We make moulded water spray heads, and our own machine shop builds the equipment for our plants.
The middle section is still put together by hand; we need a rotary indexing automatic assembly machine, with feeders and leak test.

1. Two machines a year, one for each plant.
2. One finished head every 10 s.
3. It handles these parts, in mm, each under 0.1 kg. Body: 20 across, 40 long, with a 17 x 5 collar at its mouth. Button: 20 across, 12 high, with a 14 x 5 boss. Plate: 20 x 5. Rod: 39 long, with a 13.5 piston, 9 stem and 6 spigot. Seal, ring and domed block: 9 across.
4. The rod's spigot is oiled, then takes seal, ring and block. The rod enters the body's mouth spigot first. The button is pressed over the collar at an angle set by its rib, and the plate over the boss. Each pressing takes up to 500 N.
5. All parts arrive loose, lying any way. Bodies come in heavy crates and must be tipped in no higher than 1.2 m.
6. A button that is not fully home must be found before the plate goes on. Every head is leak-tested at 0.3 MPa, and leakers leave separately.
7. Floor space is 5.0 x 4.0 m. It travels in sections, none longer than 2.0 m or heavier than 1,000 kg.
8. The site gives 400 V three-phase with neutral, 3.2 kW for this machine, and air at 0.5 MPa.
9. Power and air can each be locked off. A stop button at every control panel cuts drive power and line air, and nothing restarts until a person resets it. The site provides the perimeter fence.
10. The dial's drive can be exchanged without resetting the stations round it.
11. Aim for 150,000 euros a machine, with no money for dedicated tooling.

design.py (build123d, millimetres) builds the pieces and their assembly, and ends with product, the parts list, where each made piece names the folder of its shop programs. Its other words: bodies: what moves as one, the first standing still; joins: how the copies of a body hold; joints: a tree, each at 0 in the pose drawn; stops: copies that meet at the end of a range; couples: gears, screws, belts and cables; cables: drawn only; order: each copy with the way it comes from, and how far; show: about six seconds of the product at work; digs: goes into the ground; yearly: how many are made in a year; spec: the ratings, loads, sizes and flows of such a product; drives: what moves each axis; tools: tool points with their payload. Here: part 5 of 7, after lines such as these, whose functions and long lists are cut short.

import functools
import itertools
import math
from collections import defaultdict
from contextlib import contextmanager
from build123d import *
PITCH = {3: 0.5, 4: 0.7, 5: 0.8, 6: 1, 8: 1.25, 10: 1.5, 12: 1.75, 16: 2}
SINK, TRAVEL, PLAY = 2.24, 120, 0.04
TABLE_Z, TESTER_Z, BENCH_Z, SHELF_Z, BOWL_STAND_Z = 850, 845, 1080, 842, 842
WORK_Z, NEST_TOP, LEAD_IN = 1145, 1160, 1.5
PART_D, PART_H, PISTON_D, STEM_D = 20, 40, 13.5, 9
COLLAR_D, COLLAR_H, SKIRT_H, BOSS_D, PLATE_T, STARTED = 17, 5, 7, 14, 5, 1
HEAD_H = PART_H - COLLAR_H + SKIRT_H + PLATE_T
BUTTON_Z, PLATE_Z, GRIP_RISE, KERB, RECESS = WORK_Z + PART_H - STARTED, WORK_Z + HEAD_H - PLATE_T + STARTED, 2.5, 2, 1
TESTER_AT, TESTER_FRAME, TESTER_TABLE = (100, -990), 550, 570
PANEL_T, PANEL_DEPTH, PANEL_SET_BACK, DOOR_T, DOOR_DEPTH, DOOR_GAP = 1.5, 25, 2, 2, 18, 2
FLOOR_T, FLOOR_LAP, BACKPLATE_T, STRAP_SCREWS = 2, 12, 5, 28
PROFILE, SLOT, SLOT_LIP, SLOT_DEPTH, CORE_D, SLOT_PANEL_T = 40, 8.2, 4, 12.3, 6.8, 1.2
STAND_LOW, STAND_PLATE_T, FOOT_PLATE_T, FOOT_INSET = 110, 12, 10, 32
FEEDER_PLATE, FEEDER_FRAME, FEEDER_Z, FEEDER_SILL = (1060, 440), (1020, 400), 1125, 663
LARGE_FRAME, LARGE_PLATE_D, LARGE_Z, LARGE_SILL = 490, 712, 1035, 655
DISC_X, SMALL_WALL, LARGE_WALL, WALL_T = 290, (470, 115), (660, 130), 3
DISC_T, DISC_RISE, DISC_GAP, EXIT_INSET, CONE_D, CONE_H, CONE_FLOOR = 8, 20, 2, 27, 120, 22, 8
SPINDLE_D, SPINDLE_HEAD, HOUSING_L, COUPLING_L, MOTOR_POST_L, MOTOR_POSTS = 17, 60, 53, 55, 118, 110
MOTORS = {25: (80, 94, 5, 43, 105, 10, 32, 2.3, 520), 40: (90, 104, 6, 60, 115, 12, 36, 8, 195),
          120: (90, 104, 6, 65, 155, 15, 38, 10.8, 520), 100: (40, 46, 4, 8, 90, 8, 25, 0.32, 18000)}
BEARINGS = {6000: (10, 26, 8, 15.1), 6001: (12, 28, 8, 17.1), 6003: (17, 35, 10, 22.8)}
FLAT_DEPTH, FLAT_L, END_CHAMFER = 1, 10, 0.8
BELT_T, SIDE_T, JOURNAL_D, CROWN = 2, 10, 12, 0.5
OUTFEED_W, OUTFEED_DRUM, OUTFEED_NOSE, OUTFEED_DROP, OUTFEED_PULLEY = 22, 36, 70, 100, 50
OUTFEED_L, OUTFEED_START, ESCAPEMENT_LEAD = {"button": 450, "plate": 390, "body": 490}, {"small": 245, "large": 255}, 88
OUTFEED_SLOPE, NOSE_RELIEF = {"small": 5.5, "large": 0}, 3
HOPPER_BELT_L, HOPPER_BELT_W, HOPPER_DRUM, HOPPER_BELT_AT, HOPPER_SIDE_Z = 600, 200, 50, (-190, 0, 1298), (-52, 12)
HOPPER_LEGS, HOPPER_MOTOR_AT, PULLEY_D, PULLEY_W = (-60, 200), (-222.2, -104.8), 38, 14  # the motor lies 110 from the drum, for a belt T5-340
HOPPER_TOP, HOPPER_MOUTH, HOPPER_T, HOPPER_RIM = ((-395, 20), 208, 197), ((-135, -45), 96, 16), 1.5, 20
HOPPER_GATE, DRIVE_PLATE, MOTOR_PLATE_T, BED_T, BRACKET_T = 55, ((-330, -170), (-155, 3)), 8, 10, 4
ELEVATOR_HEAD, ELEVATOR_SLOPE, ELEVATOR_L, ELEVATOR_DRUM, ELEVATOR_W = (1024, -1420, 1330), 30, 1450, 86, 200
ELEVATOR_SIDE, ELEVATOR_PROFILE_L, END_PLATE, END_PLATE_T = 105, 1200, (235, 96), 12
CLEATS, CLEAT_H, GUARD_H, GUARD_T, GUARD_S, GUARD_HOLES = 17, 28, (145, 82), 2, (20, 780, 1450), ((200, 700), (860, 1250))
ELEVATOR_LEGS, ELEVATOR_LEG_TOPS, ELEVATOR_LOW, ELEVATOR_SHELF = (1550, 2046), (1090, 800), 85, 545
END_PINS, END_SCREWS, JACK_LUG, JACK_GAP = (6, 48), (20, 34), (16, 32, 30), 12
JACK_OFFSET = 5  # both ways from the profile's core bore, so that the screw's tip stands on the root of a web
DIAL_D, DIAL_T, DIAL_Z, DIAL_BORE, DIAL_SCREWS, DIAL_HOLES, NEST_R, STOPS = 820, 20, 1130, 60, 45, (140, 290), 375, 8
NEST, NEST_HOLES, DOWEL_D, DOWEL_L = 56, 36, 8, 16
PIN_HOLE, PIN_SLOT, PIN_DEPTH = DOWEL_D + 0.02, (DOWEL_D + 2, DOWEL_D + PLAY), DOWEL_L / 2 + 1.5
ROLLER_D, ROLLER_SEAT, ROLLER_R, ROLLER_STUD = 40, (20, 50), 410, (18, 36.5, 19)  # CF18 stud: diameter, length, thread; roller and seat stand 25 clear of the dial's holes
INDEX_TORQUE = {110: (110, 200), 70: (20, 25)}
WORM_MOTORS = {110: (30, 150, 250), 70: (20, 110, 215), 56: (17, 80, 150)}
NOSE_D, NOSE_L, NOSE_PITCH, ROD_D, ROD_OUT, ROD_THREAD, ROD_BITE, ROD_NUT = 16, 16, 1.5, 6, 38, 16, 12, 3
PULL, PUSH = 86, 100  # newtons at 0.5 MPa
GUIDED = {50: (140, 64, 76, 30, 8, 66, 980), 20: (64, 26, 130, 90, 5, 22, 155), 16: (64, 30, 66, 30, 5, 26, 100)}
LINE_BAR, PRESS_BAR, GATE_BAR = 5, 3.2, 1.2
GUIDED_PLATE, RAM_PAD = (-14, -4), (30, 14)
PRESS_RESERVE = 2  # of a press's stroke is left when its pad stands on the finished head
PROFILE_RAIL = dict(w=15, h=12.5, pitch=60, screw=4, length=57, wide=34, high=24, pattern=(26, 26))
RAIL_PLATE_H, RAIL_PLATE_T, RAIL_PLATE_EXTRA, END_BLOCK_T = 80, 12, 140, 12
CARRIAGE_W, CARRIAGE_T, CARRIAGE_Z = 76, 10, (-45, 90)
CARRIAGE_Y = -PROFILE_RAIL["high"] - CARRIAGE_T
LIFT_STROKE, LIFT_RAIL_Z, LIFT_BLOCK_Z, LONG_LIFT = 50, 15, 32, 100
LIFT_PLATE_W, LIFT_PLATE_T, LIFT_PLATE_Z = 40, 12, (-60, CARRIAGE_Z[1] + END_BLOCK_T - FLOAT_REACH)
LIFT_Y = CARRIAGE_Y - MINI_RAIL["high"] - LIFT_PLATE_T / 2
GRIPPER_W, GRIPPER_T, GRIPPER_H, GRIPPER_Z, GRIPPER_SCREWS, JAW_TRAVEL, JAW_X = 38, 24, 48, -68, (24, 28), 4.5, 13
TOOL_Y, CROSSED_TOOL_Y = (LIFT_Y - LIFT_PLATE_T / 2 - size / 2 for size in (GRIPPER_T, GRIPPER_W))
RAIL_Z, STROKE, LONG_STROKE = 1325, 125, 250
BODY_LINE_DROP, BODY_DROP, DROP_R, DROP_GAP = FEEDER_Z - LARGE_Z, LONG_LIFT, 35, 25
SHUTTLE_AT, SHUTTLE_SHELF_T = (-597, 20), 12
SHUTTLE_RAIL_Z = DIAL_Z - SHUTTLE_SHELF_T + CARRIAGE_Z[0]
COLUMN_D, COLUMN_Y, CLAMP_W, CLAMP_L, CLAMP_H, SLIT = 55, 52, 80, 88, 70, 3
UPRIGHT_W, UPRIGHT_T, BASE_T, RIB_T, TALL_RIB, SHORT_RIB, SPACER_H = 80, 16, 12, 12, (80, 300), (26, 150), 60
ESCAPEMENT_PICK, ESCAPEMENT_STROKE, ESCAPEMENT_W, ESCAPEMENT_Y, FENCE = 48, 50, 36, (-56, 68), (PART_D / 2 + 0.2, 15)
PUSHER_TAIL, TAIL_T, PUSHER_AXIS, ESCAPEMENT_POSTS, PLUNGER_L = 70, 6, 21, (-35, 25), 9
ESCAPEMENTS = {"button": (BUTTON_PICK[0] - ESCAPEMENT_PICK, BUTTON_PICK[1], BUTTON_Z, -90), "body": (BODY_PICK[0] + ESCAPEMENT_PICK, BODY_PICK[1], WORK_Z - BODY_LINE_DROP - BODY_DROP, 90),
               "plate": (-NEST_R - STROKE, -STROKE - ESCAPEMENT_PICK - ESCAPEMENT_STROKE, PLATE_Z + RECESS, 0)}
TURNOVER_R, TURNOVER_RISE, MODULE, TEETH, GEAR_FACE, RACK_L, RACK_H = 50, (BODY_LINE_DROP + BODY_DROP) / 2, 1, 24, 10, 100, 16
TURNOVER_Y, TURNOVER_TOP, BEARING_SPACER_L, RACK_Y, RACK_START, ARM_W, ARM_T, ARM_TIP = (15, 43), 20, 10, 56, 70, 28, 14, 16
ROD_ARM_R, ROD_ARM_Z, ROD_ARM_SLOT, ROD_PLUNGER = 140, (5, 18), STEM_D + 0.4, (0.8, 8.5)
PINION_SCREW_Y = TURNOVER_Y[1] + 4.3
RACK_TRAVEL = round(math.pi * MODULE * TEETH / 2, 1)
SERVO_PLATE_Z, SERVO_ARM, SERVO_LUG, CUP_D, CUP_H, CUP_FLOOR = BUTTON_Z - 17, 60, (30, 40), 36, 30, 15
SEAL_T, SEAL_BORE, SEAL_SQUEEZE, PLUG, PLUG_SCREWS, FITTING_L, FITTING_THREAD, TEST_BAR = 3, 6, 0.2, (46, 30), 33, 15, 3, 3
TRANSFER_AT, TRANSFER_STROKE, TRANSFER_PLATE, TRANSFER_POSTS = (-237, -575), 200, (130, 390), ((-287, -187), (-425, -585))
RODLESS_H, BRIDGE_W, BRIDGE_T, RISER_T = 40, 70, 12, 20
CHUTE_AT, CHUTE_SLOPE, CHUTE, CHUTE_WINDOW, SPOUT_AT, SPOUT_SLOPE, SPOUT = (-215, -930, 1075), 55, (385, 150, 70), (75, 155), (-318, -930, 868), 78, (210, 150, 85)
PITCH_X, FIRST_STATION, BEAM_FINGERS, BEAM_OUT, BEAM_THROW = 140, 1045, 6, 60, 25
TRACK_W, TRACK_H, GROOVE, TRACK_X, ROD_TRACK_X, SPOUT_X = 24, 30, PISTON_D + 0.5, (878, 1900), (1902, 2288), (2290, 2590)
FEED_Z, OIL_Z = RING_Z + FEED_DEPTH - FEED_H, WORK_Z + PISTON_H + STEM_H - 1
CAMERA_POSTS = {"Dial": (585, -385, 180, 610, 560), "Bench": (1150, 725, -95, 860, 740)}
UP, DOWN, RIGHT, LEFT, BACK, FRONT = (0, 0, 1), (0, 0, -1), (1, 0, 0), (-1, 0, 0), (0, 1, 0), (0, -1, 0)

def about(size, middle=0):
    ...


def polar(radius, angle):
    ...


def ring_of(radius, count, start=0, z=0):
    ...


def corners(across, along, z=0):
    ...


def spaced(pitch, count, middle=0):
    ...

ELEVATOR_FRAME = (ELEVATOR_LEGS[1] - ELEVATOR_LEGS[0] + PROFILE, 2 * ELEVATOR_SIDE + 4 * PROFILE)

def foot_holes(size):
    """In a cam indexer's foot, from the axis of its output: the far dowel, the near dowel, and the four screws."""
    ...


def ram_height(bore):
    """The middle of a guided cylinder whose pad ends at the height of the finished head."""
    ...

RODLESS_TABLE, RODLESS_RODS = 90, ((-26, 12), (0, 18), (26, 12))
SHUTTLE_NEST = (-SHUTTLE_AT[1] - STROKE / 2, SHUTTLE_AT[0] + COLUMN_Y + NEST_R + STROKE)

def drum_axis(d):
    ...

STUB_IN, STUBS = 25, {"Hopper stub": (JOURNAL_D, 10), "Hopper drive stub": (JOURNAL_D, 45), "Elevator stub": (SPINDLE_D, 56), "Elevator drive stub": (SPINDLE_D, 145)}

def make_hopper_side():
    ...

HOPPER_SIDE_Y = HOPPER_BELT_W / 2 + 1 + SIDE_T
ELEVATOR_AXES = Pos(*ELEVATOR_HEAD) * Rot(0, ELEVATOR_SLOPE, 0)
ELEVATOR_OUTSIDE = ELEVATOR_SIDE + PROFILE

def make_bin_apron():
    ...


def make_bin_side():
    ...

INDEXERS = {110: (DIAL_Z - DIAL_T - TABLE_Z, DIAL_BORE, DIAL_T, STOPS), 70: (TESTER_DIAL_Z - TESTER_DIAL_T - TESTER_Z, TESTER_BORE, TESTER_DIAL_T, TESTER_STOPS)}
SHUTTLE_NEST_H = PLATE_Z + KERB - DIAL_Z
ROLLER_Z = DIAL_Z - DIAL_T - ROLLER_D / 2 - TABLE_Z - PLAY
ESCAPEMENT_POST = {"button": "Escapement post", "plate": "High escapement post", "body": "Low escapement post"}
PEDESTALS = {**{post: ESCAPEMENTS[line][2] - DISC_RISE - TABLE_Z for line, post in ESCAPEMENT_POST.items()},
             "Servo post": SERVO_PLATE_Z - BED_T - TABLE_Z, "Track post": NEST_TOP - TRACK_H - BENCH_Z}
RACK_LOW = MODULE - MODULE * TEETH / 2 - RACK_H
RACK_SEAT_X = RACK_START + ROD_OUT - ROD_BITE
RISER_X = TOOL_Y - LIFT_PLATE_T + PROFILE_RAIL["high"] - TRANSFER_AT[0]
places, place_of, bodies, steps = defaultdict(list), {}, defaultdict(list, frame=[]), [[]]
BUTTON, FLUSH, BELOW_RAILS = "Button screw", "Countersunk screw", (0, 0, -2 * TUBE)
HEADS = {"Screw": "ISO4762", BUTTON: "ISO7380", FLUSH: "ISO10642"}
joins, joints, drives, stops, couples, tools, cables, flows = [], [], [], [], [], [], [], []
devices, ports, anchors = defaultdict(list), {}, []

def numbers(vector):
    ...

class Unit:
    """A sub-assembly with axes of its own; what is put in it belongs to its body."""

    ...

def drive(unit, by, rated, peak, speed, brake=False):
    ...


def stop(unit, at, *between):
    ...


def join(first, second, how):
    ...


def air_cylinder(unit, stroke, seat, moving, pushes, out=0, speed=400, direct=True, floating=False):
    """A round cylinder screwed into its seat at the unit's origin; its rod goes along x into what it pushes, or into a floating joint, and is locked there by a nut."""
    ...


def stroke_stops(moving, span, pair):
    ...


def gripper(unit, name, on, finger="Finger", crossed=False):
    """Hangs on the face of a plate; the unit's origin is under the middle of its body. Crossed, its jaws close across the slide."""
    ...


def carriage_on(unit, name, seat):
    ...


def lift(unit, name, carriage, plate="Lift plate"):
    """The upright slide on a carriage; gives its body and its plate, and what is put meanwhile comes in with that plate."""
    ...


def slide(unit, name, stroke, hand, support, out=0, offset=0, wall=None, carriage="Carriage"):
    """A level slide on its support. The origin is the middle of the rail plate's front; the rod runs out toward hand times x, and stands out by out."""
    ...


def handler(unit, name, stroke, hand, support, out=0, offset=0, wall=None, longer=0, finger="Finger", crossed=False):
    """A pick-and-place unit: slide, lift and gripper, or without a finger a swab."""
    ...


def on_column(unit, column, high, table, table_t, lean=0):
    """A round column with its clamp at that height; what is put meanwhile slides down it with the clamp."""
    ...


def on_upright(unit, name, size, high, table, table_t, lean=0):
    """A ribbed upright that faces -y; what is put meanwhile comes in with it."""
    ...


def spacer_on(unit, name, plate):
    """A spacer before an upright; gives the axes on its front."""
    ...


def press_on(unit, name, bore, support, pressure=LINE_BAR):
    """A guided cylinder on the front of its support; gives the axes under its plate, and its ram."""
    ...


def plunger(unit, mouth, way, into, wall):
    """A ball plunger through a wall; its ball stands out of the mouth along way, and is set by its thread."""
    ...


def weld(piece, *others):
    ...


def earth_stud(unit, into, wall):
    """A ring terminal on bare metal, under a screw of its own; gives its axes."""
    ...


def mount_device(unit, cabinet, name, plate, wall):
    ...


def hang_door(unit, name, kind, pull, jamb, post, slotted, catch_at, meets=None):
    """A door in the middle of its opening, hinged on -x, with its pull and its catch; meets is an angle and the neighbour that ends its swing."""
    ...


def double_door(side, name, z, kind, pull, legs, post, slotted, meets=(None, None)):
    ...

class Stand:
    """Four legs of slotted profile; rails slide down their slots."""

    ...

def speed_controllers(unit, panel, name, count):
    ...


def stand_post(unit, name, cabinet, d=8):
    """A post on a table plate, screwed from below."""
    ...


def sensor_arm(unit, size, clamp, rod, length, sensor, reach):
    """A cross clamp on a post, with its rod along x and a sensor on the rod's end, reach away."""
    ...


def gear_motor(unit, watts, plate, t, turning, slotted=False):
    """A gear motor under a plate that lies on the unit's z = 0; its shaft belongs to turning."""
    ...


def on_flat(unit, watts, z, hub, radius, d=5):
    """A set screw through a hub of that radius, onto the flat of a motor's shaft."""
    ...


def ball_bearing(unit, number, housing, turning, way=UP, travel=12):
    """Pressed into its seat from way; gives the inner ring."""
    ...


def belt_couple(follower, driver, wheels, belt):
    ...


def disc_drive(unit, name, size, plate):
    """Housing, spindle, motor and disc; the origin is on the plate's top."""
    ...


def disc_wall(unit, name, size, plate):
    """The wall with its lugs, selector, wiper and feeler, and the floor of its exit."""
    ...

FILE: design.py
def outfeed(unit, line):
    """A narrow belt along x, which slides in under the lip of its escapement; the origin is the middle of its top. Gives its two sides."""
    length, inner, axis_z = OUTFEED_L[line], OUTFEED_W / 2 + 1, drum_axis(OUTFEED_DRUM)
    title, width = line.capitalize(), BEARINGS[6001][2]
    motor = unit.aimed((0, -inner - SIDE_T - MOTOR_PLATE_T, -OUTFEED_DROP), BACK, RIGHT)
    pulling = motor.joint(f"{line} belt", "hinge", UP)
    drums = [unit.inner((x, 0, axis_z)).joint(f"{line} belt drum {k + 1}", "hinge", BACK) for k, x in enumerate(about(length))]

    def side_plate(way):
        spot = unit.inner(turn=(0, 0, 90 - 90 * way)).inner((0, inner, 0))
        with unit.aside((0, way, 0), 30):
            side = spot.put(f"{title} belt side")
            return spot, side, [ball_bearing(drum.aimed((0, way * inner, 0), (0, way, 0)).riding(unit), 6001, side, drum, DOWN) for drum in drums]

    def bed_screws(spot, side):
        spot.screws(4, [(x, SIDE_T, -BELT_T - BED_T / 2) for x in about(length - 120)], FRONT, side, SIDE_T, bed, sunk=4.5)

    with unit.aside(LEFT, OUTFEED_NOSE + 10):
        near = side_plate(-1)
        bed = unit.put(f"{title} belt bed", way=BACK, travel=20)
        bed_screws(*near[:2])
        rollers = [drum.put("Outfeed drum", way=BACK, travel=width + 5) for drum in drums]
        with unit.aside(FRONT, 40):
            plate = unit.put("Outfeed motor plate", (0, -inner - SIDE_T, 0))
            gear_motor(motor, 40, plate, MOTOR_PLATE_T, pulling)
        unit.screws(5, [(x, -inner - SIDE_T - MOTOR_PLATE_T, -28) for x in about(60)], BACK, plate, MOTOR_PLATE_T, near[1], SIDE_T, sunk=4)
        pulley = pulling.put("Outfeed pulley", (0, 0, MOTOR_PLATE_T + 1), travel=30)
        on_flat(pulling, 40, MOTOR_PLATE_T + 6, pulley, 13, 4)
        belt = unit.put(f"{title} belt", way=BACK, travel=40)
        far = side_plate(1)
        bed_screws(*far[:2])
    for drum, roller, *rings in zip(drums, rollers, near[2], far[2]):
        belt_couple(drum, pulling, (roller, pulley), belt)
        for ring in rings:
            join(ring, roller, "press")
    return near[1], far[1]


def dead_plate_screws(unit, line, belt_sides, end, dead_plate):
    """The noses of a belt's sides are screwed to the dead plate at that end."""
    for way, side in zip((-1, 1), belt_sides):
        spots = [(end * (OUTFEED_L[line] / 2 + x), way * (OUTFEED_W / 2 + 1 + SIDE_T), 1 - DISC_RISE / 2) for x in (30, 44)]
        unit.screws(4, spots, (0, -way, 0), side, SIDE_T, dead_plate, OUTFEED_W + 2, sunk=4.5, bite=6)


def stub_drum(turning, name, width, stubs):
    """A drum along y with a stub pressed into each end; gives the drum and its stubs."""
    with turning.aside(FRONT, 60):
        drum, pins = turning.aimed((0, -width / 2, 0), BACK).put(name), []
        for way, stub in zip((-1, 1), stubs):
            turning.hole(drum, (0, way * width / 2, 0), (0, -way, 0), (STUBS[stub][0] - 0.03, STUB_IN), ream=True)
            pins.append(turning.aimed((0, way * (width / 2 - STUB_IN), 0), (0, way, 0), RIGHT).put(stub, travel=STUB_IN + 5))
            join(pins[-1], drum, "press")
    return drum, pins


def hopper_belt(unit, name, plate):
    """The wide belt that doses parts from the hopper onto the disc; the origin is the middle of its top."""
    inner, axis_z, floor = HOPPER_BELT_W / 2 + 1, drum_axis(HOPPER_DRUM), FEEDER_Z - HOPPER_BELT_AT[2]
    drums = [unit.inner((x, 0, axis_z)).joint(f"{name} hopper drum {k + 1}", "hinge", BACK) for k, x in enumerate(about(HOPPER_BELT_L))]
    motor = unit.aimed((HOPPER_MOTOR_AT[0], HOPPER_SIDE_Y, HOPPER_MOTOR_AT[1]), BACK, RIGHT)
    pulling = motor.joint(f"{name} hopper belt", "hinge", UP)
    spots, plates, rings, feet = {way: unit.inner(turn=(0, 0, 90 - 90 * way)) for way in (1, -1)}, {}, {}, []

    def side_plate(way):
        with unit.aside((0, way, 0), 60):
            plates[way] = spots[way].put("Hopper belt side", (0, inner, 0))
            rings[way] = [ball_bearing(drum.aimed((0, way * inner, 0), (0, way, 0)).riding(unit), 6001, plates[way], drum, DOWN) for drum in drums]

    def bed_screws(way):
        spots[way].screws(5, [(x, HOPPER_SIDE_Y, -BELT_T - BED_T / 2) for x in about(304)], FRONT, plates[way], SIDE_T, bed, sunk=5.5)

    with unit.aside(UP, 200):
        side_plate(1)
        bed = unit.put("Hopper belt bed", way=FRONT, travel=20)
        bed_screws(1)
        rollers = [stub_drum(drum, "Hopper drum", HOPPER_BELT_W, ("Hopper stub", stub)) for drum, stub in zip(drums, ("Hopper drive stub", "Hopper stub"))]
        belt = unit.put("Hopper belt", way=FRONT, travel=HOPPER_BELT_W + 20)
        side_plate(-1)
        bed_screws(-1)
        outside = HOPPER_SIDE_Y + MOTOR_PLATE_T
        seat = unit.put("Drive plate", (0, HOPPER_SIDE_Y, 0), way=BACK, travel=50)
        unit.screws(5, [(-260, outside, -12), (-190, outside, -35)], FRONT, seat, MOTOR_PLATE_T, plates[1], SIDE_T, sunk=4)
        gear_motor(motor, 40, seat, MOTOR_PLATE_T, pulling, slotted=True)
        lift_off, tail = MOTOR_PLATE_T + 2, drums[0].aimed((0, HOPPER_SIDE_Y, 0), BACK, RIGHT)
        wheels = [axle.put("Timing pulley", (0, 0, lift_off), travel=30) for axle in (tail, pulling)]
        toothed = unit.lay("Timing belt", (0, HOPPER_SIDE_Y + lift_off + PULLEY_W / 2, 0))
        unit.step([toothed], BACK, 30, in_place="wound")  # over the flanges, with the motor slid in along its slots
        tail.set_screw(4, (JOURNAL_D / 2 - FLAT_DEPTH, 0, lift_off + PULLEY_W + 5), LEFT, wheels[0], 13 + FLAT_DEPTH - JOURNAL_D / 2)
        on_flat(pulling, 40, lift_off + PULLEY_W + 5, wheels[1], 13, 4)
        (left, right), (low, high) = DRIVE_PLATE
        cover = unit.put("Drive cover", ((left + right) / 2, HOPPER_SIDE_Y + 42, (low + high) / 2), (0, 0, 180), BACK, 50)
        for z, way in ((high + PANEL_T, DOWN), (low - PANEL_T, UP)):
            unit.screws(3, [((left + right) / 2, outside - MOTOR_PLATE_T / 2, z)], way, cover, PANEL_T, seat, bite=8)
        for way in (1, -1):
            for x in HOPPER_LEGS:
                spot = spots[way].inner((way * x, HOPPER_SIDE_Y, floor))
                feet.append((spot, spot.put("Belt leg", way=BACK, travel=20)))
                spot.screws(6, [(u, BRACKET_T, v - floor - 34) for u, v, _ in corners(80, 18)], FRONT, feet[-1][1], BRACKET_T, plates[way], SIDE_T, bite=8)
        middle = sum(HOPPER_MOUTH[0]) / 2
        with unit.aside(UP, 40):
            left_wall, back, right_wall, front = walls = [unit.put_sheet(make_hopper_side, 1, BACK), unit.put("Hopper back", way=LEFT, travel=20),
                                                          unit.put_sheet(make_hopper_side, -1, FRONT), unit.put("Hopper front", way=RIGHT, travel=20)]
            for end in (back, front):
                weld(end, left_wall, right_wall)
            weld(unit.put("Hopper rim"), *walls)
            shoes = {way: spots[way].put("Hopper foot", (way * middle, HOPPER_SIDE_Y, 0), way=DOWN, travel=20) for way in (1, -1)}
            weld(shoes[1], left_wall)
            weld(shoes[-1], right_wall)
        for way in (1, -1):
            spots[way].screws(5, [(way * middle + u, HOPPER_SIDE_Y + 3, -3) for u in about(56)], FRONT, shoes[way], 3, plates[way], SIDE_T, bite=7)
    for spot, leg in feet:
        spot.screws(6, [(u, 30, BRACKET_T) for u in about(40)], DOWN, leg, BRACKET_T, plate, STAND_PLATE_T, bite=8)
    belt_couple(drums[0], pulling, wheels, toothed)
    belt_couple(drums[1], drums[0], (rollers[1][0], rollers[0][0]), belt)
    for k, (_, pins) in enumerate(rollers):
        for way, pin in zip((-1, 1), pins):
            join(rings[way][k], pin, "press")


def belt_line(line, size):
    """The axes of a line's escapement, of its belt, and of its disc on the feeder's plate."""
    (x, y, z, angle), slope, axis_z = ESCAPEMENTS[line], OUTFEED_SLOPE[size], drum_axis(OUTFEED_DRUM)
    end, (run, rise) = Unit().inner((x, y, z), (0, 0, angle)), polar(OUTFEED_L[line], slope)
    head = end.inner((-ESCAPEMENT_LEAD, 0, BODY_DROP * (line == "body")))
    belt = head.inner((0, 0, axis_z), (0, -slope, 0)).inner((-OUTFEED_L[line] / 2, 0, -axis_z))
    diameter = {"small": SMALL_WALL, "large": LARGE_WALL}[size][0]
    return end, belt, head.inner((-run - OUTFEED_START[size], EXIT_INSET - diameter / 2, -rise - DISC_RISE), (0, 0, 90))


def feeder_box(disc, x, line, plate):
    """Hangs under the feeder's plate."""
    mount_device(disc.aimed((x, 0, -STAND_PLATE_T), FRONT, RIGHT), line, "Feeder box", plate, None)


def small_feeder(line, meets):
    """Its levelling feet bring the disc to the height of its line."""
    disc = belt_line(line, "small")[2]
    unit, top = disc.inner((-DISC_X, 0, -FEEDER_Z)), FEEDER_Z - STAND_PLATE_T - PROFILE / 2
    sill, middle = FEEDER_SILL - PROFILE / 2, (FEEDER_SILL + top - PROFILE / 2) / 2
    with unit.aside(BACK, OUTFEED_NOSE + 10):
        stand = Stand(unit, FEEDER_FRAME, STAND_LOW, ["Feeder leg"] * 4, ("Feeder rail", "Feeder cross rail"))
        for k in range(4):
            stand.lower(k, STAND_LOW + PROFILE / 2)
        posts = {k: stand.ladder(k, sill, top) for k in (0, 2)}
        for k, name in ((1, "Feeder panel"), (3, "Feeder control panel")):
            stand.lower(k, sill)
            face, panel = stand.panel(k, name, middle)
            stand.lower(k, top)
        stand.feet()
        plate = stand.top("Feeder plate", FEEDER_Z)
        speed_controllers(face, panel, line, 3)
        feeder_box(disc, -DISC_X, line, plate)
        disc_drive(disc, line, "Small", plate)
        floor = disc_wall(disc, line, "Small", plate)
        hopper_belt(unit.inner(HOPPER_BELT_AT), line, plate)
        for k, post in posts.items():
            double_door(stand.sides[k][0], "Feeder door", middle, "Door", "Black pull", stand.legs_of(k), post, True, meets if k == 0 else (None, None))
    return floor, plate, disc, SMALL_WALL[0] / 2


def large_feeder(line):
    """The loose bodies that lie in its lane are left out"""
    disc = belt_line(line, "large")[2]
    unit, top = disc.inner((0, 0, -LARGE_Z)), LARGE_Z - STAND_PLATE_T - PROFILE / 2
    sill, middle = LARGE_SILL - PROFILE / 2, (LARGE_SILL + top - PROFILE / 2) / 2
    with unit.aside(BACK, OUTFEED_NOSE + 10):
        stand = Stand(unit, (LARGE_FRAME, LARGE_FRAME), STAND_LOW, ["Large feeder leg"] * 4, ["Large feeder rail"] * 2)
        for k, name in ((2, None), (0, "Large feeder panel"), (1, "Large feeder panel"), (3, "Large feeder control panel")):
            stand.lower(k, STAND_LOW + PROFILE / 2)
            stand.lower(k, sill)
            if name:
                face, panel = stand.panel(k, name, middle)
            stand.lower(k, top)
        stand.feet()
        plate = stand.top("Large feeder plate", LARGE_Z)
        speed_controllers(face, panel, line, 2)
        feeder_box(disc, 138, line, plate)
        disc_drive(disc, line, "Large", plate)
        floor = disc_wall(disc, line, "Large", plate)
        front = stand.sides[2][0]
        hang_door(front.inner((0, 0, middle)), "Large feeder door", "Door", "Black pull", *stand.legs_of(2), True, front.inner((120, 0, LARGE_SILL), (0, 90, 0)))
    return floor, plate, disc, LARGE_WALL[0] / 2


def belt_jack(unit, plate):
    """A screw against the profile's end draws the tail plate out, to tension and track the belt. The whole plate slides, not the shaft in a slot"""
    thick, length, axis = JACK_LUG[0], 70, (-PROFILE / 2 - JACK_OFFSET, JACK_OFFSET)
    with unit.aside(LEFT, 20):
        lug = unit.put("Jack lug")
        unit.tapped(lug, (-thick, *axis), RIGHT, 6, thick, thick)
        with unit.aside(LEFT, thick + JACK_GAP + 2):
            unit.fastener("Screw", HEADS["Screw"], f"M6x{length}", [(JACK_GAP - length, *axis)], LEFT, length)
            unit.nuts(6, [(-thick - ROD_NUT, *axis)], RIGHT, length, thin=True)
    unit.screws(5, [(-thick / 2, END_PLATE_T, z) for z in about(16)], FRONT, plate, END_PLATE_T, lug, bite=8)


def elevator():
    unit, slope = Unit().inner((sum(ELEVATOR_LEGS) / 2, ELEVATOR_HEAD[1], 0)), Unit(ELEVATOR_AXES)
    start = (ELEVATOR_L - ELEVATOR_PROFILE_L) / 2
    drums = [slope.inner((s, 0, 0)).joint(name, "hinge", FRONT) for s, name in ((0, "elevator"), (ELEVATOR_L, "elevator tail"))]
    spots = {way: slope.inner((ELEVATOR_L / 2, 0, 0), (0, 0, 90 - 90 * way)) for way in (1, -1)}
    beams, rings, heads = {}, {}, {}

    def end_plates(way):
        rings[way] = []
        for end, drum, name in zip((1, -1), drums, ("Head plate", "Tail plate")):
            spot = Unit(drum.at).aimed((0, way * ELEVATOR_OUTSIDE, 0), (0, 0, end * way), (end, 0, 0))
            points = [(start + s, 0, end * way * PROFILE / 2) for s in END_SCREWS]
            nuts = spot.slot_nuts(points, BACK, RIGHT)
            with spot.aside(BACK, 30):
                plate = heads[way, end] = spot.put(name)
                rings[way].append(ball_bearing(spot.aimed((0, 0, 0), BACK), 6003, plate, drum, DOWN))
                spot.dowels([(start + s, 0, points[0][2]) for s in END_PINS], FRONT, plate, END_PLATE_T, SLOT_LIP)  # they run in the profile's slot
            spot.screws(6, [Vector(p) + (0, END_PLATE_T, 0) for p in points], FRONT, plate, END_PLATE_T, nuts, 9, sunk=6.5, bite=10)
            if end < 0:
                belt_jack(spot.inner((start - JACK_GAP, 0, points[0][2])), plate)

    with unit.aside(UP, 300):
        stand = Stand(unit, ELEVATOR_FRAME, ELEVATOR_LOW, [f"Elevator {n} leg" for n in ("high", "low", "low", "high")], ("Elevator rail", "Elevator cross rail"))
        for k in range(4):
            stand.lower(k, ELEVATOR_LOW + PROFILE / 2)
        deck = elevator_sheet(unit, ELEVATOR_LOW + PROFILE)
        back = unit.inner((0, -60, ELEVATOR_LOW + PROFILE + FLOOR_T))
        backplate_copy = back.put("Elevator backplate", travel=20)
        back.bolts(5, [(x, -19, BRACKET_T) for x in spaced(180, 3)], DOWN, [backplate_copy, deck], BRACKET_T + FLOOR_T)
        mount_device(back.inner((0, 0, 200), (0, 0, 180)), "Elevator", "Belt controller", backplate_copy, BRACKET_T)
        ports["elevator earth"] = earth_stud(back.aimed((70, 0, 130), BACK, DOWN), backplate_copy, BRACKET_T), 0
        for k, name in enumerate((None, "Elevator end panel", "Elevator back panel", "Elevator end panel")):
            if name:
                stand.panel(k, name, (ELEVATOR_LOW + ELEVATOR_SHELF) / 2)
            stand.lower(k, ELEVATOR_SHELF - PROFILE / 2)
        shelf = elevator_sheet(unit, ELEVATOR_SHELF)
        for spot, leg in zip(stand.spots, stand.legs):
            spot.tapped(leg, (0, 0, ELEVATOR_LOW), UP, 12, 109 - ELEVATOR_LOW)
            with spot.aside(DOWN, 40):
                Unit().put("Anchor foot", spot.at.position)
                spot.nuts(12, [(0, 0, ELEVATOR_LOW - 10.8)], UP, 50)
        with unit.aside(UP, 150):
            bed = slope.put("Elevator bed", (ELEVATOR_L / 2, 0, 0))
            for way, spot in spots.items():
                points = [(s, ELEVATOR_SIDE, PROFILE / 2) for s in spaced(450, 3)]
                with spot.aside(BACK, 20):
                    beams[way] = spot.put("Elevator side", (-ELEVATOR_PROFILE_L / 2, ELEVATOR_SIDE + PROFILE / 2, PROFILE / 2), (0, 90, 0))
                    nuts = spot.slot_nuts(points, FRONT, RIGHT)
                spot.screws(6, [Vector(p) - (0, GUARD_T, 0) for p in points], BACK, bed, GUARD_T, nuts, 9, bite=10)
            end_plates(1)
            rollers = []
            for drum, stub in zip(drums, ("Elevator drive stub", "Elevator stub")):
                with drum.aside(FRONT, 110):
                    rollers.append(stub_drum(drum, "Elevator drum", ELEVATOR_W, ("Elevator stub", stub)))
                    for way in (1, -1):
                        drum.aimed((0, way * ELEVATOR_W / 2, 0), (0, way, 0)).put("Drum sleeve", travel=150)
            belt = slope.put("Cleated belt", way=FRONT, travel=300)
            end_plates(-1)
            motor = slope.aimed((0, ELEVATOR_OUTSIDE + END_PLATE_T, 0), BACK, RIGHT)
            Unit(place_of[rollers[0][1][1]], drums[0].body).put("Drive key", way=LEFT, travel=10)
            pair = motor.lay("Worm motor 56"), motor.riding(drums[0]).lay("Worm wheel 56")
            motor.step(pair, UP, 95)
            motor.screws(6, corners(76, 66, -END_PLATE_T), UP, heads[1, 1], END_PLATE_T, pair[0], bite=8)
            motor.riding(drums[0]).set_screw(5, (SPINDLE_D / 2, 0, 82), LEFT, pair[1], 7)
            drive(drums[0], pair, 12, 14, 156)
            ports["elevator"] = motor, 56
            guard_screws = []

            def guard_on(way, name, first, last, holes_at):
                points = [(way * (s - ELEVATOR_L / 2), ELEVATOR_SIDE + PROFILE / 2, PROFILE + GUARD_T) for s in holes_at]
                guard_screws.append((spots[way], points, spots[way].put(name, (way * (first + last - ELEVATOR_L) / 2, ELEVATOR_SIDE, 0), travel=20)))
                return guard_screws[-1][2]

            nuts = [spots[way].slot_nuts([(way * (s - ELEVATOR_L / 2), ELEVATOR_SIDE + PROFILE / 2, PROFILE) for s in row], UP, RIGHT) for row in GUARD_HOLES for way in spots]
            for way in spots:
                guard_on(way, "Upper guard", *GUARD_S[:2], GUARD_HOLES[0])
            with slope.aside(UP, 60):
                guards, head = {way: guard_on(way, "Lower guard", *GUARD_S[1:], GUARD_HOLES[1]) for way in spots}, Unit().inner(ELEVATOR_HEAD)
                walls = {(way, n): head.put_sheet(make, way, (0, way, 1)) for way in spots for n, make in (("apron", make_bin_apron), ("side", make_bin_side))}
                rear, collar = head.put("Bin back", way=RIGHT, travel=20), head.put("Bin collar", way=RIGHT, travel=20)
            weld(rear, collar)
            for way in spots:
                weld(walls[way, "apron"], guards[way], walls[way, "side"])
                weld(walls[way, "side"], rear, collar)
            for (spot, points, sheet), row in zip(guard_screws, nuts):
                spot.screws(6, points, DOWN, sheet, GUARD_T, row, 9, bite=10)
            for leg, spot in zip(stand.legs, stand.spots):
                x, y, _ = spot.at.position
                way = int(math.copysign(1, y - ELEVATOR_HEAD[1]))
                z = ELEVATOR_HEAD[2] + (PROFILE / 2 - (x - ELEVATOR_HEAD[0]) * polar(1, ELEVATOR_SLOPE)[1]) / polar(1, ELEVATOR_SLOPE)[0]
                Unit().screws(8, [(x, y - way * (PROFILE / 2 - SLOT_LIP), z)], (0, -way, 0), [], SLOT_LIP + SLOT_DEPTH, beams[way], PROFILE - 2 * SLOT_DEPTH, bite=13.7, head=BUTTON)
                Unit().hole(leg, (x, y + way * PROFILE / 2, z), (0, -way, 0), (7, PROFILE))
    belt_couple(drums[1], drums[0], (rollers[1][0], rollers[0][0]), belt)
    for k, (_, pins) in enumerate(rollers):
        for way, pin in zip((-1, 1), pins):
            join(rings[way][k], pin, "press")
    for spot in stand.spots:
        anchors.append(Unit().put("Floor anchor", spot.at.position + (0, -56, 6), travel=65))
    return deck, shelf


def elevator_sheet(unit, z):
    """A deck on the long rails."""
    points = [(x, (PROFILE - ELEVATOR_FRAME[1]) / 2, z) for x in about(300)]
    nuts = unit.slot_nuts(points, UP, RIGHT)
    sheet = unit.put("Elevator shelf", (0, 0, z), travel=20)
    unit.screws(6, [Vector(p) + (0, 0, FLOOR_T) for p in points], DOWN, sheet, FLOOR_T, nuts, 9, bite=10)
    return sheet


# ---------------------------------------------------------------- fitting the stations

def nest_on(unit, name, high, plate, t):
    """A nest on two dowels and two screws; the origin is under its middle."""
    first, second, third, fourth = corners(NEST_HOLES, NEST_HOLES)
    unit.dowels((second, third), UP, plate)
    nest = unit.put(name, travel=20)
    for p in (second, third):
        unit.hole(nest, p, UP, (DOWEL_D + 0.1, DOWEL_L / 2 + 2))
    unit.screws(5, [(x, y, high) for x, y, _ in (first, fourth)], DOWN, nest, high, plate, t, sunk=high - 22)
    return nest


def rotary_table(unit, name, size, cabinet, dial, nest, nest_r, screw, screw_r):
    """A cam indexer with its worm motor, dwell sensor, dial and nests."""
    k, (high, _, t, count), shaft = size / 70, INDEXERS[size], WORM_MOTORS[size][0]
    turning, cam_axes = unit.joint(name, "hinge", UP), unit.inner((-size, 0, 75 * k))
    cam = cam_axes.joint(f"{name} camshaft", "hinge", BACK)
    far, near, *bolts = foot_holes(size)
    with unit.aside(UP, 60):
        housing, turret, camshaft = copies = [unit.lay(f"Indexer {size}"), turning.lay(f"Turret {size}"), cam.lay(f"Camshaft {size}")]
        unit.step(copies)
        unit.dowels((far, near), DOWN, housing, 14)  # ISO 2338 m6 in the foot's H7 holes
    unit.hole(cabinet.plate, near, DOWN, (PIN_HOLE, PIN_DEPTH), ream=True)
    unit.screws(screw, [(x, y, 14) for x, y, _ in bolts], DOWN, housing, 14, cabinet.plate, cabinet.t, bite=11)
    motor = cam_axes.aimed((0, -75 * k, 0), FRONT, RIGHT)
    pair = motor.lay(f"Worm motor {size}"), motor.riding(cam).lay(f"Worm wheel {size}")
    motor.step(pair, UP, 95 * k + 15)
    motor.screws(8, [(48 * k * u, 42 * k * v, 20 * k) for u, v in ((-1, -1), (-1, 1), (1, -1))], DOWN, pair[0], 20 * k, housing, sunk=20 * k - 20, bite=10)
    motor.riding(cam).set_screw(6, (shaft / 2, 0, 95 * k + 6), LEFT, pair[1], 7)
    # The ratio is the mean of a turn; the cam moves the dial in 270 degrees and locks it for 90
    couples.append({"follows": cam.body, "drive": name, "ratio": count, "between": [camshaft, turret], "unit": True})
    drive(turning, pair, *INDEX_TORQUE[size], 420 / count, True)
    ports[name] = motor, size
    back = cam_axes.aimed((0, 75 * k, 0), BACK, LEFT)
    sensor = back.put("Dwell sensor", (0, 26, 0), travel=10)
    back.screws(3, [(0, y, 24) for y in (46, 55)], DOWN, sensor, 24, housing, sunk=3.5)
    ports[f"{name} sensor"] = back, 0
    end = back.inner((0, 0, 26), body=cam.body)
    end.screws(4, [(x, 0, 2) for x in about(10)], DOWN, end.put("Dwell flag", travel=10), 2, camshaft, head=BUTTON)
    top = turning.inner((0, 0, high + t))
    clock = (*polar(46 * k, 90), -t)
    top.dowels([clock], UP, turret)
    plate = top.put(dial, travel=30)
    top.hole(plate, clock, UP, (DOWEL_D + 0.02, DOWEL_L / 2 + 2), ream=True)
    top.screws(8, ring_of(screw_r, 6, 0), DOWN, plate, t, turret, 18, sunk=8.5)
    for angle in range(0, 360, 360 // count):
        spot = top.inner(turn=(0, 0, angle)).inner((nest_r, 0, 0))
        copy = nest_on(spot, nest, NEST_TOP - top.at.position.Z, plate, t)
        floor = spot.inner((0, 0, WORK_Z - top.at.position.Z))
        if nest == "Tester nest":
            # The neck's side of the rod's seal is open to the air, so that what passes it shows as a leak
            floor.hole(copy, (0, 0, -SEAL_T), DOWN, (SEAL_BORE, 14))
            floor.hole(copy, (NEST / 2, 0, -SEAL_T - 10), LEFT, (4, NEST / 2))
            join(seal := floor.put("Test seal", (0, 0, -SEAL_T), travel=20), copy, "glue")
            copy = seal
        join(body := floor.put("Workpiece", (0, 0, PART_H), (180, 0, 0), travel=20), copy, "rests")
        if nest == "Tester nest" or 90 <= angle <= 270:  # the rods inside are left out
            join(button := floor.put("Work button", (0, 0, PART_H - COLLAR_H), travel=20), body, "rests")
        if nest == "Tester nest" or 225 <= angle <= 270:
            join(floor.put("Work plate", (0, 0, HEAD_H - PLATE_T), travel=20), button, "rests")


def support_roller(angle, cabinet):
    """Takes a press's force off the indexer; its seat is shimmed up to the dial, and the shims are left out"""
    unit = Unit().inner((0, 0, TABLE_Z), (0, 0, angle)).inner((ROLLER_R + ROLLER_SEAT[0] / 2, 0, 0))
    seat = unit.put("Roller seat", travel=20)
    unit.screws(8, [(0, y, -cabinet.t) for y in about(30)], UP, cabinet.plate, cabinet.t, seat, then=BELOW_RAILS)
    axle = unit.aimed((-ROLLER_SEAT[0] / 2, 0, ROLLER_Z), LEFT)
    axle.hole(seat, (0, 0, 0), DOWN, (ROLLER_STUD[0], ROLLER_SEAT[0]), ream=True)
    rolling = axle.joint(f"support roller {angle}", "hinge", UP)
    axle.step([axle.lay("Roller stud"), rolling.lay("Roller ring", (0, 0, 2 + PLAY))], UP, 40)
    axle.aimed((0, 0, -ROLLER_SEAT[0]), DOWN).put("Roller nut", travel=20)


def photocell(unit, name, on, wall=None):
    cell = unit.put("Photocell", way=BACK, travel=10)
    ports[f"{name} photocell"] = unit, 0
    unit.screws(3, [(x, 11, -9) for x in about(12)], FRONT, cell, 11, on, wall, sunk=5.5)


def body_drop(unit, bed):
    """The curved channel that stands the bodies up; gives its ramp."""
    ramp, half = unit.put("Drop ramp", travel=20), OUTFEED_W / 2 + 1
    unit.screws(5, [(x, 0, -DISC_RISE) for x in (-55, -28)], UP, bed, DISC_RISE, ramp, sunk=9, bite=9)
    for way in (-1, 1):
        cheek = unit.put("Drop cheek", (0, way * (half + GUARD_T / 2), 0), way=(0, way, 0), travel=10)
        if way < 0:
            hood = unit.put("Drop hood", way=BACK, travel=30)
        spots = [(x, way * (half + GUARD_T), z) for x, z in ((-22, 52), (-36, 70), (22, 52), (22, 80))]
        unit.screws(4, spots, (0, -way, 0), cheek, GUARD_T, [ramp, ramp, hood, hood], 2 * half, head=BUTTON)
    return ramp

def escapement(line, size, cabinet, stroke=ESCAPEMENT_STROKE):
    """Pushes the first part off the belt's line, to where it is picked; gives the piece at which the belt ends."""
    unit, (first, last), post, tall = belt_line(line, size)[0], ESCAPEMENT_Y, ESCAPEMENT_POST[line], line == "body"
    pushing = unit.joint(f"{line} escapement", "slide", BACK, (0, stroke))
    feet = [stand_post(unit.inner((0, y, -PEDESTALS[post] - DISC_RISE)), post, cabinet) for y in ESCAPEMENT_POSTS]
    with unit.aside(UP, 30):
        body = unit.put("Body escapement" if tall else "Escapement")
        if stroke == ESCAPEMENT_STROKE:
            unit.dowels([(0, ESCAPEMENT_PICK + (PART_D + DOWEL_D) / 2 + 0.2, 0)], UP, body, proud=DOWEL_L / 2 if tall else KERB)
            photocell(unit.inner((0, last, 0)), line, body)
        else:  # it looks over the kerb at the first part, before the push
            photocell(unit.inner((ESCAPEMENT_W / 2, 0, 0), (0, 0, -90)), line, body)
    unit.screws(6, [(0, y, 0) for y in ESCAPEMENT_POSTS], DOWN, body, DISC_RISE, feet, sunk=6.2)
    pusher = pushing.put("Body pusher" if tall else "Pusher", travel=20)
    seat = unit.put("Escapement seat", (0, first, 0), way=FRONT, travel=PUSHER_TAIL)
    unit.screws(4, [(x, first - END_BLOCK_T, -13) for x in about(18)], BACK, seat, END_BLOCK_T, body, bite=8)
    nose = unit.inner((0, first - END_BLOCK_T, PUSHER_AXIS), (0, 0, 90)).inner(turn=(180 * (line == "button"), 0, 0))
    stroke_stops(pushing, (0, stroke), air_cylinder(nose, stroke, seat, pushing, pusher, speed=2.5 * stroke))
    if line == "button":
        join(unit.put("Work button", (0, ESCAPEMENT_PICK, 0), travel=20), body, "rests")
    return body_drop(unit, body) if tall else body


def turnover(unit, name, cabinet, **first):
    """A rack turns the arm over about y; the origin is on its shaft, in the middle of the arm."""
    (near, far), below = TURNOVER_Y, unit.at.position.Z - cabinet.top - cabinet.t
    title, width, rise = name.capitalize(), BEARINGS[6000][2], TURNOVER_RISE * (name == "body")
    turning = unit.joint(f"{name} turnover", "hinge", BACK, (0, 180), **first)
    sliding = unit.joint(f"{name} turnover rack", "slide", LEFT, (0, RACK_TRAVEL), **first)
    with unit.aside(UP, 60):
        housing = unit.put(f"{title} turnover")
        far_seat, travel = unit.aimed((0, near + width + BEARING_SPACER_L, 0), BACK), far + ARM_W / 2
        # The shaft stands on the anvil and takes the far bearing by its inner ring, to a depth stop; a tube on the outer ring then pushes both into the seat
        with unit.aside(FRONT, travel):
            shaft = turning.aimed((0, -ARM_W / 2, 0), BACK, RIGHT).put("Turnover shaft", travel=80)
            outer, rings = far_seat.lay("Bearing 6000"), [far_seat.riding(turning).lay("Inner ring 6000")]
            far_seat.step([outer, *rings], UP, travel)
        join(outer, housing, "press")
        unit.aimed((0, near + width, 0), BACK).put("Bearing sleeve", way=DOWN, travel=travel)
        sleeve_r = (BEARINGS[6000][1] - PLAY) / 2
        unit.set_screw(5, (0, near + width + BEARING_SPACER_L / 2, sleeve_r), DOWN, housing, TURNOVER_TOP - sleeve_r)
        # The near bearing is pressed by both rings at once, on a stepped anvil under the shaft's far end and the housing
        rings.append(ball_bearing(unit.aimed((0, near, 0), BACK), 6000, housing, turning, DOWN, travel))
        for ring in rings:
            join(ring, shaft, "press")
        arm = turning.put(f"{title} arm", way=FRONT, travel=35)
        turning.hole(arm, (0, -ARM_W / 2, 0), BACK, (BEARINGS[6000][0], ARM_W), ream=True)
        flat_x = BEARINGS[6000][0] / 2 - FLAT_DEPTH
        turning.set_screw(5, (flat_x, 0, 0), LEFT, arm, 14 - flat_x)
        if name == "body":
            bore = PART_D + 0.5
            turning.hole(arm, (-TURNOVER_R, 0, ARM_T / 2 - rise), DOWN, (bore, ARM_T), countersink=bore + 2 * LEAD_IN)
            plunger(turning, (-TURNOVER_R - bore / 2, 0, -rise), RIGHT, arm, ARM_TIP - bore / 2)
        else:
            # Just past the seated stem's middle, the ball stays 0.3 pressed in and pinches it with 6 N
            plunger(turning, (-ROD_ARM_R - ROD_PLUNGER[0], -ROD_ARM_SLOT / 2, ROD_PLUNGER[1]), BACK, arm, (ARM_W - ROD_ARM_SLOT) / 2)
        bed = unit.put("Rack guide", way=BACK, travel=20)
        unit.screws(5, [(x, 2 * RACK_Y - far, -37) for x in about(30)], FRONT, bed, 2 * (RACK_Y - far), housing, sunk=5.5)
        rack = sliding.put("Rack", (0, RACK_Y, 0), way=BACK, travel=25)
        hub = turning.aimed((0, far + 0.5, 0), BACK, RIGHT)
        pinion = hub.put("Pinion", travel=25)
        turning.set_screw(4, (flat_x, PINION_SCREW_Y, 0), LEFT, pinion, 10 - flat_x)
        pair = air_cylinder(unit.inner((RACK_SEAT_X, RACK_Y, RACK_LOW + 5), (0, 180, 0) if rise else (0, 0, 180)), LIFT_STROKE, bed, sliding, rack, direct=False)
    unit.screws(6, [(x, (near + far) / 2, -below - cabinet.t) for x in (about(30) if rise else (-18, -2))], UP, cabinet.plate, cabinet.t, housing, then=BELOW_RAILS)
    couples.append({"follows": sliding.body, "drive": turning.body, "ratio": RACK_TRAVEL / 180, "between": [rack, pinion]})
    drive(turning, pair, *(round(newtons * MODULE * TEETH / 2000, 2) for newtons in (PULL, PUSH)), 360)
    stop(sliding, 0, *pair)
    stop(sliding, RACK_TRAVEL, rack, bed)


def staging_cup(unit, post, cabinet, floor_z=WORK_Z):
    """Gives the cup and its post."""
    post, top = stand_post(unit, post, cabinet), unit.inner((0, 0, floor_z - CUP_FLOOR - unit.at.position.Z))
    cup = top.put("Staging cup", travel=20)
    top.set_screw(4, (MOTORS[100][5] / 2, 0, 7), LEFT, cup, (CUP_D - MOTORS[100][5]) / 2)
    return cup, post


def oil_cup(cabinet):
    """Sealed on its spigot; the pump gives it one drop for each rod. Gives the axes of its fitting."""
    unit = Unit().inner((FIRST_STATION + 5 * PITCH_X, STROKE, BENCH_Z))
    cup, post = staging_cup(unit, "Bench cup post", cabinet, OIL_Z)
    join(cup, post, "glue")
    port = unit.aimed((0, CUP_D / 2, OIL_Z + 8 - BENCH_Z), BACK, RIGHT)
    port.tapped(cup, (0, 0, 0), DOWN, 5, 5, (CUP_D - PART_D) / 2 + 1)
    port.put("Air fitting", travel=10)
    return port


def servo_cup(cabinet):
    """Turns each button to its place before it is set."""
    unit = Unit().inner(turn=(0, 0, 45)).inner((NEST_R + STROKE, 0, SERVO_PLATE_Z - BED_T))
    post = stand_post(unit.inner((SERVO_ARM, 0, -PEDESTALS["Servo post"])), "Servo post", cabinet)
    turning = unit.joint("button spindle", "hinge", UP)
    with unit.aside(UP, 30):
        plate = unit.put("Servo plate")
        gear_motor(unit, 100, plate, BED_T, turning)
        rise = BUTTON_Z - CUP_FLOOR - SERVO_PLATE_Z + BED_T
        on_flat(turning, 100, rise + 7, turning.put("Button cup", (0, 0, rise), travel=20), CUP_D / 2, 4)
        photocell(unit.inner((SERVO_LUG[1], 0, rise + CUP_FLOOR + KERB), (0, 0, -90)), "spindle", plate)
    unit.screws(8, [(SERVO_ARM, 0, BED_T)], DOWN, plate, BED_T, post)


def transfer(cabinet):
    """Two grippers on a rodless cylinder: from the dial to a cup, and from the cup to the tester."""
    unit, span = Unit().inner((*TRANSFER_AT, NEST_TOP)), about(TRANSFER_STROKE)
    spots = [(x, y) for x in TRANSFER_POSTS[0] for y in TRANSFER_POSTS[1]]
    posts = [stand_post(Unit().inner((*spot, TABLE_Z)), "Transfer post", cabinet) for spot in spots]
    plate = unit.put("Transfer plate", (0, 0, -BASE_T), travel=20)
    Unit().screws(8, [(*spot, NEST_TOP) for spot in spots], DOWN, plate, BASE_T, posts, head=FLUSH)
    sliding = unit.joint("transfer slide", "slide", FRONT, span)
    with unit.aside(UP, 60):
        pair = unit.lay("Rodless cylinder"), sliding.lay("Rodless table")
        unit.step(pair)
        with sliding.aside(UP, 20):
            bridge = sliding.put("Bridge", (0, 0, RODLESS_H))
            riser = sliding.put("Riser", (RISER_X, 0, RODLESS_H + BRIDGE_T))
            sliding.screws(6, [(RISER_X - RISER_T / 2, y, RODLESS_H) for y in about(36)], UP, bridge, BRIDGE_T, riser)
        sliding.screws(5, [(x, y, RODLESS_H + BRIDGE_T) for x, y, _ in corners(30, 50)], DOWN, bridge, BRIDGE_T, pair[1], sunk=5.5, bite=5.5)
        front = sliding.inner((RISER_X - PROFILE_RAIL["high"], 0, RAIL_Z - NEST_TOP), (0, 0, 90))
        with lift(front, "transfer", carriage_on(front, "Carriage", riser)) as (rising, lift_copy):
            bar_at = rising.inner((0, LIFT_Y - LIFT_PLATE_T / 2, GRIPPER_Z + GRIPPER_SCREWS[1]))
            cross_bar = bar_at.put("Twin bar", way=FRONT, travel=20)
            bar_at.screws(4, [(x, -LIFT_PLATE_T, 0) for x in about(GRIPPER_SCREWS[0])], BACK, cross_bar, LIFT_PLATE_T, lift_copy, LIFT_PLATE_T, bite=8)
            for x, name in zip(span, ("tester", "dial")):
                gripper(rising.inner((x, TOOL_Y - LIFT_PLATE_T, GRIPPER_Z)), f"transfer {name}", cross_bar)
    unit.screws(5, [(x, y, RODLESS_H - 4) for x, y, _ in corners(60, TRANSFER_STROKE + RODLESS_TABLE + 25)], DOWN, pair[0], RODLESS_H - 4, plate, BASE_T, sunk=15, bite=9)
    drive(sliding, pair, PUSH, PUSH, 400)
    ports["transfer slide"] = unit, TRANSFER_STROKE
    stroke_stops(sliding, span, pair)


def column_handler(name, start, end, hand, column, cabinet, rail_z=RAIL_Z, longer=0, at_end=False, lean=0, finger="Finger"):
    """Carries from start to end with its rod running out; its column stands on the left of that way, or with hand -1 on the right."""
    way, middle = Vector(end) - Vector(start), (Vector(end) + Vector(start)) / 2
    stroke, angle = round(way.length), math.degrees(math.atan2(way.Y * hand, way.X * hand))
    unit = Unit().inner((middle.X, middle.Y, TABLE_Z), (0, 0, angle)).inner((0, COLUMN_Y - TOOL_Y, 0))
    with on_column(unit, column, rail_z + longer - TABLE_Z, cabinet.plate, cabinet.t, lean) as (front, clamp):
        handler(front, name, stroke, hand, clamp, stroke * at_end, longer=longer, finger=finger)
    return unit


def shuttle(cabinet):
    unit = Unit().inner((*SHUTTLE_AT, TABLE_Z), (0, 0, 90))
    with on_column(unit, "Shuttle column", SHUTTLE_RAIL_Z - TABLE_Z, cabinet.plate, cabinet.t) as (front, clamp):
        moving, carriage = slide(front, "shuttle", STROKE, -1, clamp, carriage="Shuttle carriage")
        top = moving.inner((0, 0, SHUTTLE_SHELF_T - CARRIAGE_Z[0]))
        shelf = top.put("Shuttle shelf", (0, 0, -SHUTTLE_SHELF_T), travel=20)
        top.screws(4, [(x, CARRIAGE_Y + CARRIAGE_T / 2, 0) for x in about(48)], DOWN, shelf, SHUTTLE_SHELF_T, carriage, bite=8)
        spot = top.inner((*SHUTTLE_NEST, 0))
        nest = nest_on(spot, "Shuttle nest", SHUTTLE_NEST_H, shelf, SHUTTLE_SHELF_T)
        join(spot.put("Work plate", (0, 0, PLATE_Z - DIAL_Z), travel=20), nest, "rests")
    return unit


def ram_station(name, kind, angle, radius, cabinet, bore=50):
    """A press; or with the small bore a gauge, whose pad lands on the button before its stroke ends, so that its sensor reads the height."""
    unit = Unit().inner((0, 0, TABLE_Z), (0, 0, angle - 90)).inner((0, radius, 0))
    with on_upright(unit, "Press upright", "Tall", ram_height(bore) - PRESS_RESERVE - TABLE_Z, cabinet.plate, cabinet.t) as (front, plate):
        front, piece = spacer_on(front, kind, plate)
        under, ram = press_on(front, name, bore, piece, PRESS_BAR if kind == "Press" else LINE_BAR)
        under.put("Ram pad", way=DOWN, travel=10)
        under.fastener("Screw", HEADS["Screw"], "M6x16", [(0, 0, -RAM_PAD[1] / 2)], DOWN, 25)
        under.tapped(ram, (0, 0, 0), UP, 6, 16 - RAM_PAD[1] / 2)
    return unit


def sealing_plug(under, ram):
    """Seals on the button and feeds air through its orifice; gives the axes of its air fitting."""
    high = RAM_PAD[1]
    port = under.aimed((0, PLUG[1] / 2, -high / 2), BACK, RIGHT)
    with under.aside(DOWN, 10):
        plug = under.put("Sealing plug")
        under.hole(plug, (0, 0, -high), UP, (3, high / 2))
        port.hole(plug, (0, 0, 0), DOWN, (5, 7), (4.2, PLUG[1] / 2 + 2), tap=5, pitch=PITCH[5])
        port.put("Air fitting", travel=10)
        join(under.put("Test seal", (0, 0, -high - SEAL_T), way=DOWN, travel=10), plug, "glue")
    under.screws(5, [(x, 0, -high) for x in about(PLUG_SCREWS)], UP, plug, high, ram, GUIDED_PLATE[1] - GUIDED_PLATE[0], sunk=9.5)
    flows.append({"of": "air", "bar": TEST_BAR, "in": numbers(port.point((0, 0, FITTING_L - 2))), "out": numbers(under.point((0, 0, -high - SEAL_T + 1))), "bore": 2})
    return port


def camera_post(name, cabinet):
    x, y, angle = CAMERA_POSTS[name][:3]
    return stand_post(Unit().inner((x, y, cabinet.top + cabinet.t), (0, 0, angle)), f"{name} camera post", cabinet)


def camera_on(name, post):
    unit = Unit(place_of[post])
    sensor_arm(unit.inner((0, 0, CAMERA_POSTS[name][4])), (25, 16), "Camera clamp", "Camera rod", 200, "Camera", 100)
    return unit


def sorting_chute(cabinet):
    """Good parts slide down the chute; for a leaking one the gate opens its window."""
    edge = Unit().inner((TESTER_AT[0] - TESTER_TABLE / 2, CHUTE_AT[1] - CHUTE[1] / 2, TESTER_Z))
    slope = Unit().inner(CHUTE_AT, (0, 0, 180)).inner(turn=(0, CHUTE_SLOPE, 0))
    drop = Unit().inner(SPOUT_AT, (0, SPOUT_SLOPE, 0))
    _, thick, high, stroke, _, pitch, newtons = GUIDED[20]
    tab = CHUTE_WINDOW[1] + 10
    fixed = slope.aimed((tab + stroke - GUIDED_PLATE[0], 0, -thick / 2), RIGHT, BACK)
    ram = fixed.joint("sorting gate", "slide", UP, (0, stroke))
    bracket = edge.put("Chute bracket", travel=20)
    edge.screws(6, [(x, -28, BRACKET_T) for x in (18, 38)], DOWN, bracket, BRACKET_T, cabinet.plate, cabinet.t, bite=8)
    spout = drop.put("Reject spout", way=BACK, travel=20)
    drop.screws(4, [(s, GUARD_T - SPOUT[1] / 2, 62) for s in (14, 45)], FRONT, spout, GUARD_T, bracket, BRACKET_T, head=BUTTON)
    with slope.aside(UP, 20):
        chute = slope.put("Chute")
        with slope.aside(DOWN, 20):
            pair = fixed.lay("Guided cylinder 20"), ram.lay("Guided ram 20", (0, 0, -stroke))
            slope.step(pair)
            blade = slope.inner((tab, 0, 0), body=ram.body)
            blade.screws(4, [(-GUARD_T, y, -15) for y in about(pitch)], RIGHT, blade.put("Sorting gate", way=LEFT, travel=20), GUARD_T, pair[1], 10, head=BUTTON)
        fixed.screws(4, [(x, thick / 2 + GUARD_T, z) for x in about(pitch) for z in (20, high - 35)], FRONT, chute, GUARD_T, pair[0], head=BUTTON)
    slope.screws(4, [(s, CHUTE[1] / 2 - GUARD_T, 25) for s in (30, 90)], BACK, chute, GUARD_T, bracket, BRACKET_T, head=BUTTON)
    gentle = newtons * GATE_BAR / LINE_BAR  # a hand can reach the gate, so it has a regulator of its own
    drive(ram, pair, round(0.75 * gentle), round(gentle), 200)
    ports["sorting gate"] = fixed, 20
    stroke_stops(ram, (0, stroke), pair)


def track_screws(unit, copy, spots, into):
    """Through the floor of a track that lies along x."""
    floor = TRACK_H - NEST_TOP + WORK_Z
    unit.screws(5, [(x, 0, floor) for x in spots], DOWN, copy, floor, into, bite=10, head=FLUSH)


def main_track(cabinet):
    """A ball plunger holds the first rod of the queue where the beam takes it,"""
    unit, spots = Unit().inner((TRACK_X[0], 0, NEST_TOP - TRACK_H)), spaced(460, 3, (TRACK_X[1] - TRACK_X[0]) / 2)
    posts = [stand_post(unit.inner((x, 0, -PEDESTALS["Track post"])), "Track post", cabinet) for x in spots]
    rail = unit.put("Main track", travel=20)
    track_screws(unit, rail, spots, posts)
    plunger(unit, (FIRST_STATION + BEAM_FINGERS * PITCH_X - TRACK_X[0] - 2.5, GROOVE / 2, TRACK_H - 8), FRONT, rail, (TRACK_W - GROOVE) / 2)
    photocell(unit.inner((FIRST_STATION + (BEAM_FINGERS - 1) * PITCH_X - TRACK_X[0], TRACK_W / 2, TRACK_H)), "rod", rail, (TRACK_W - GROOVE) / 2)
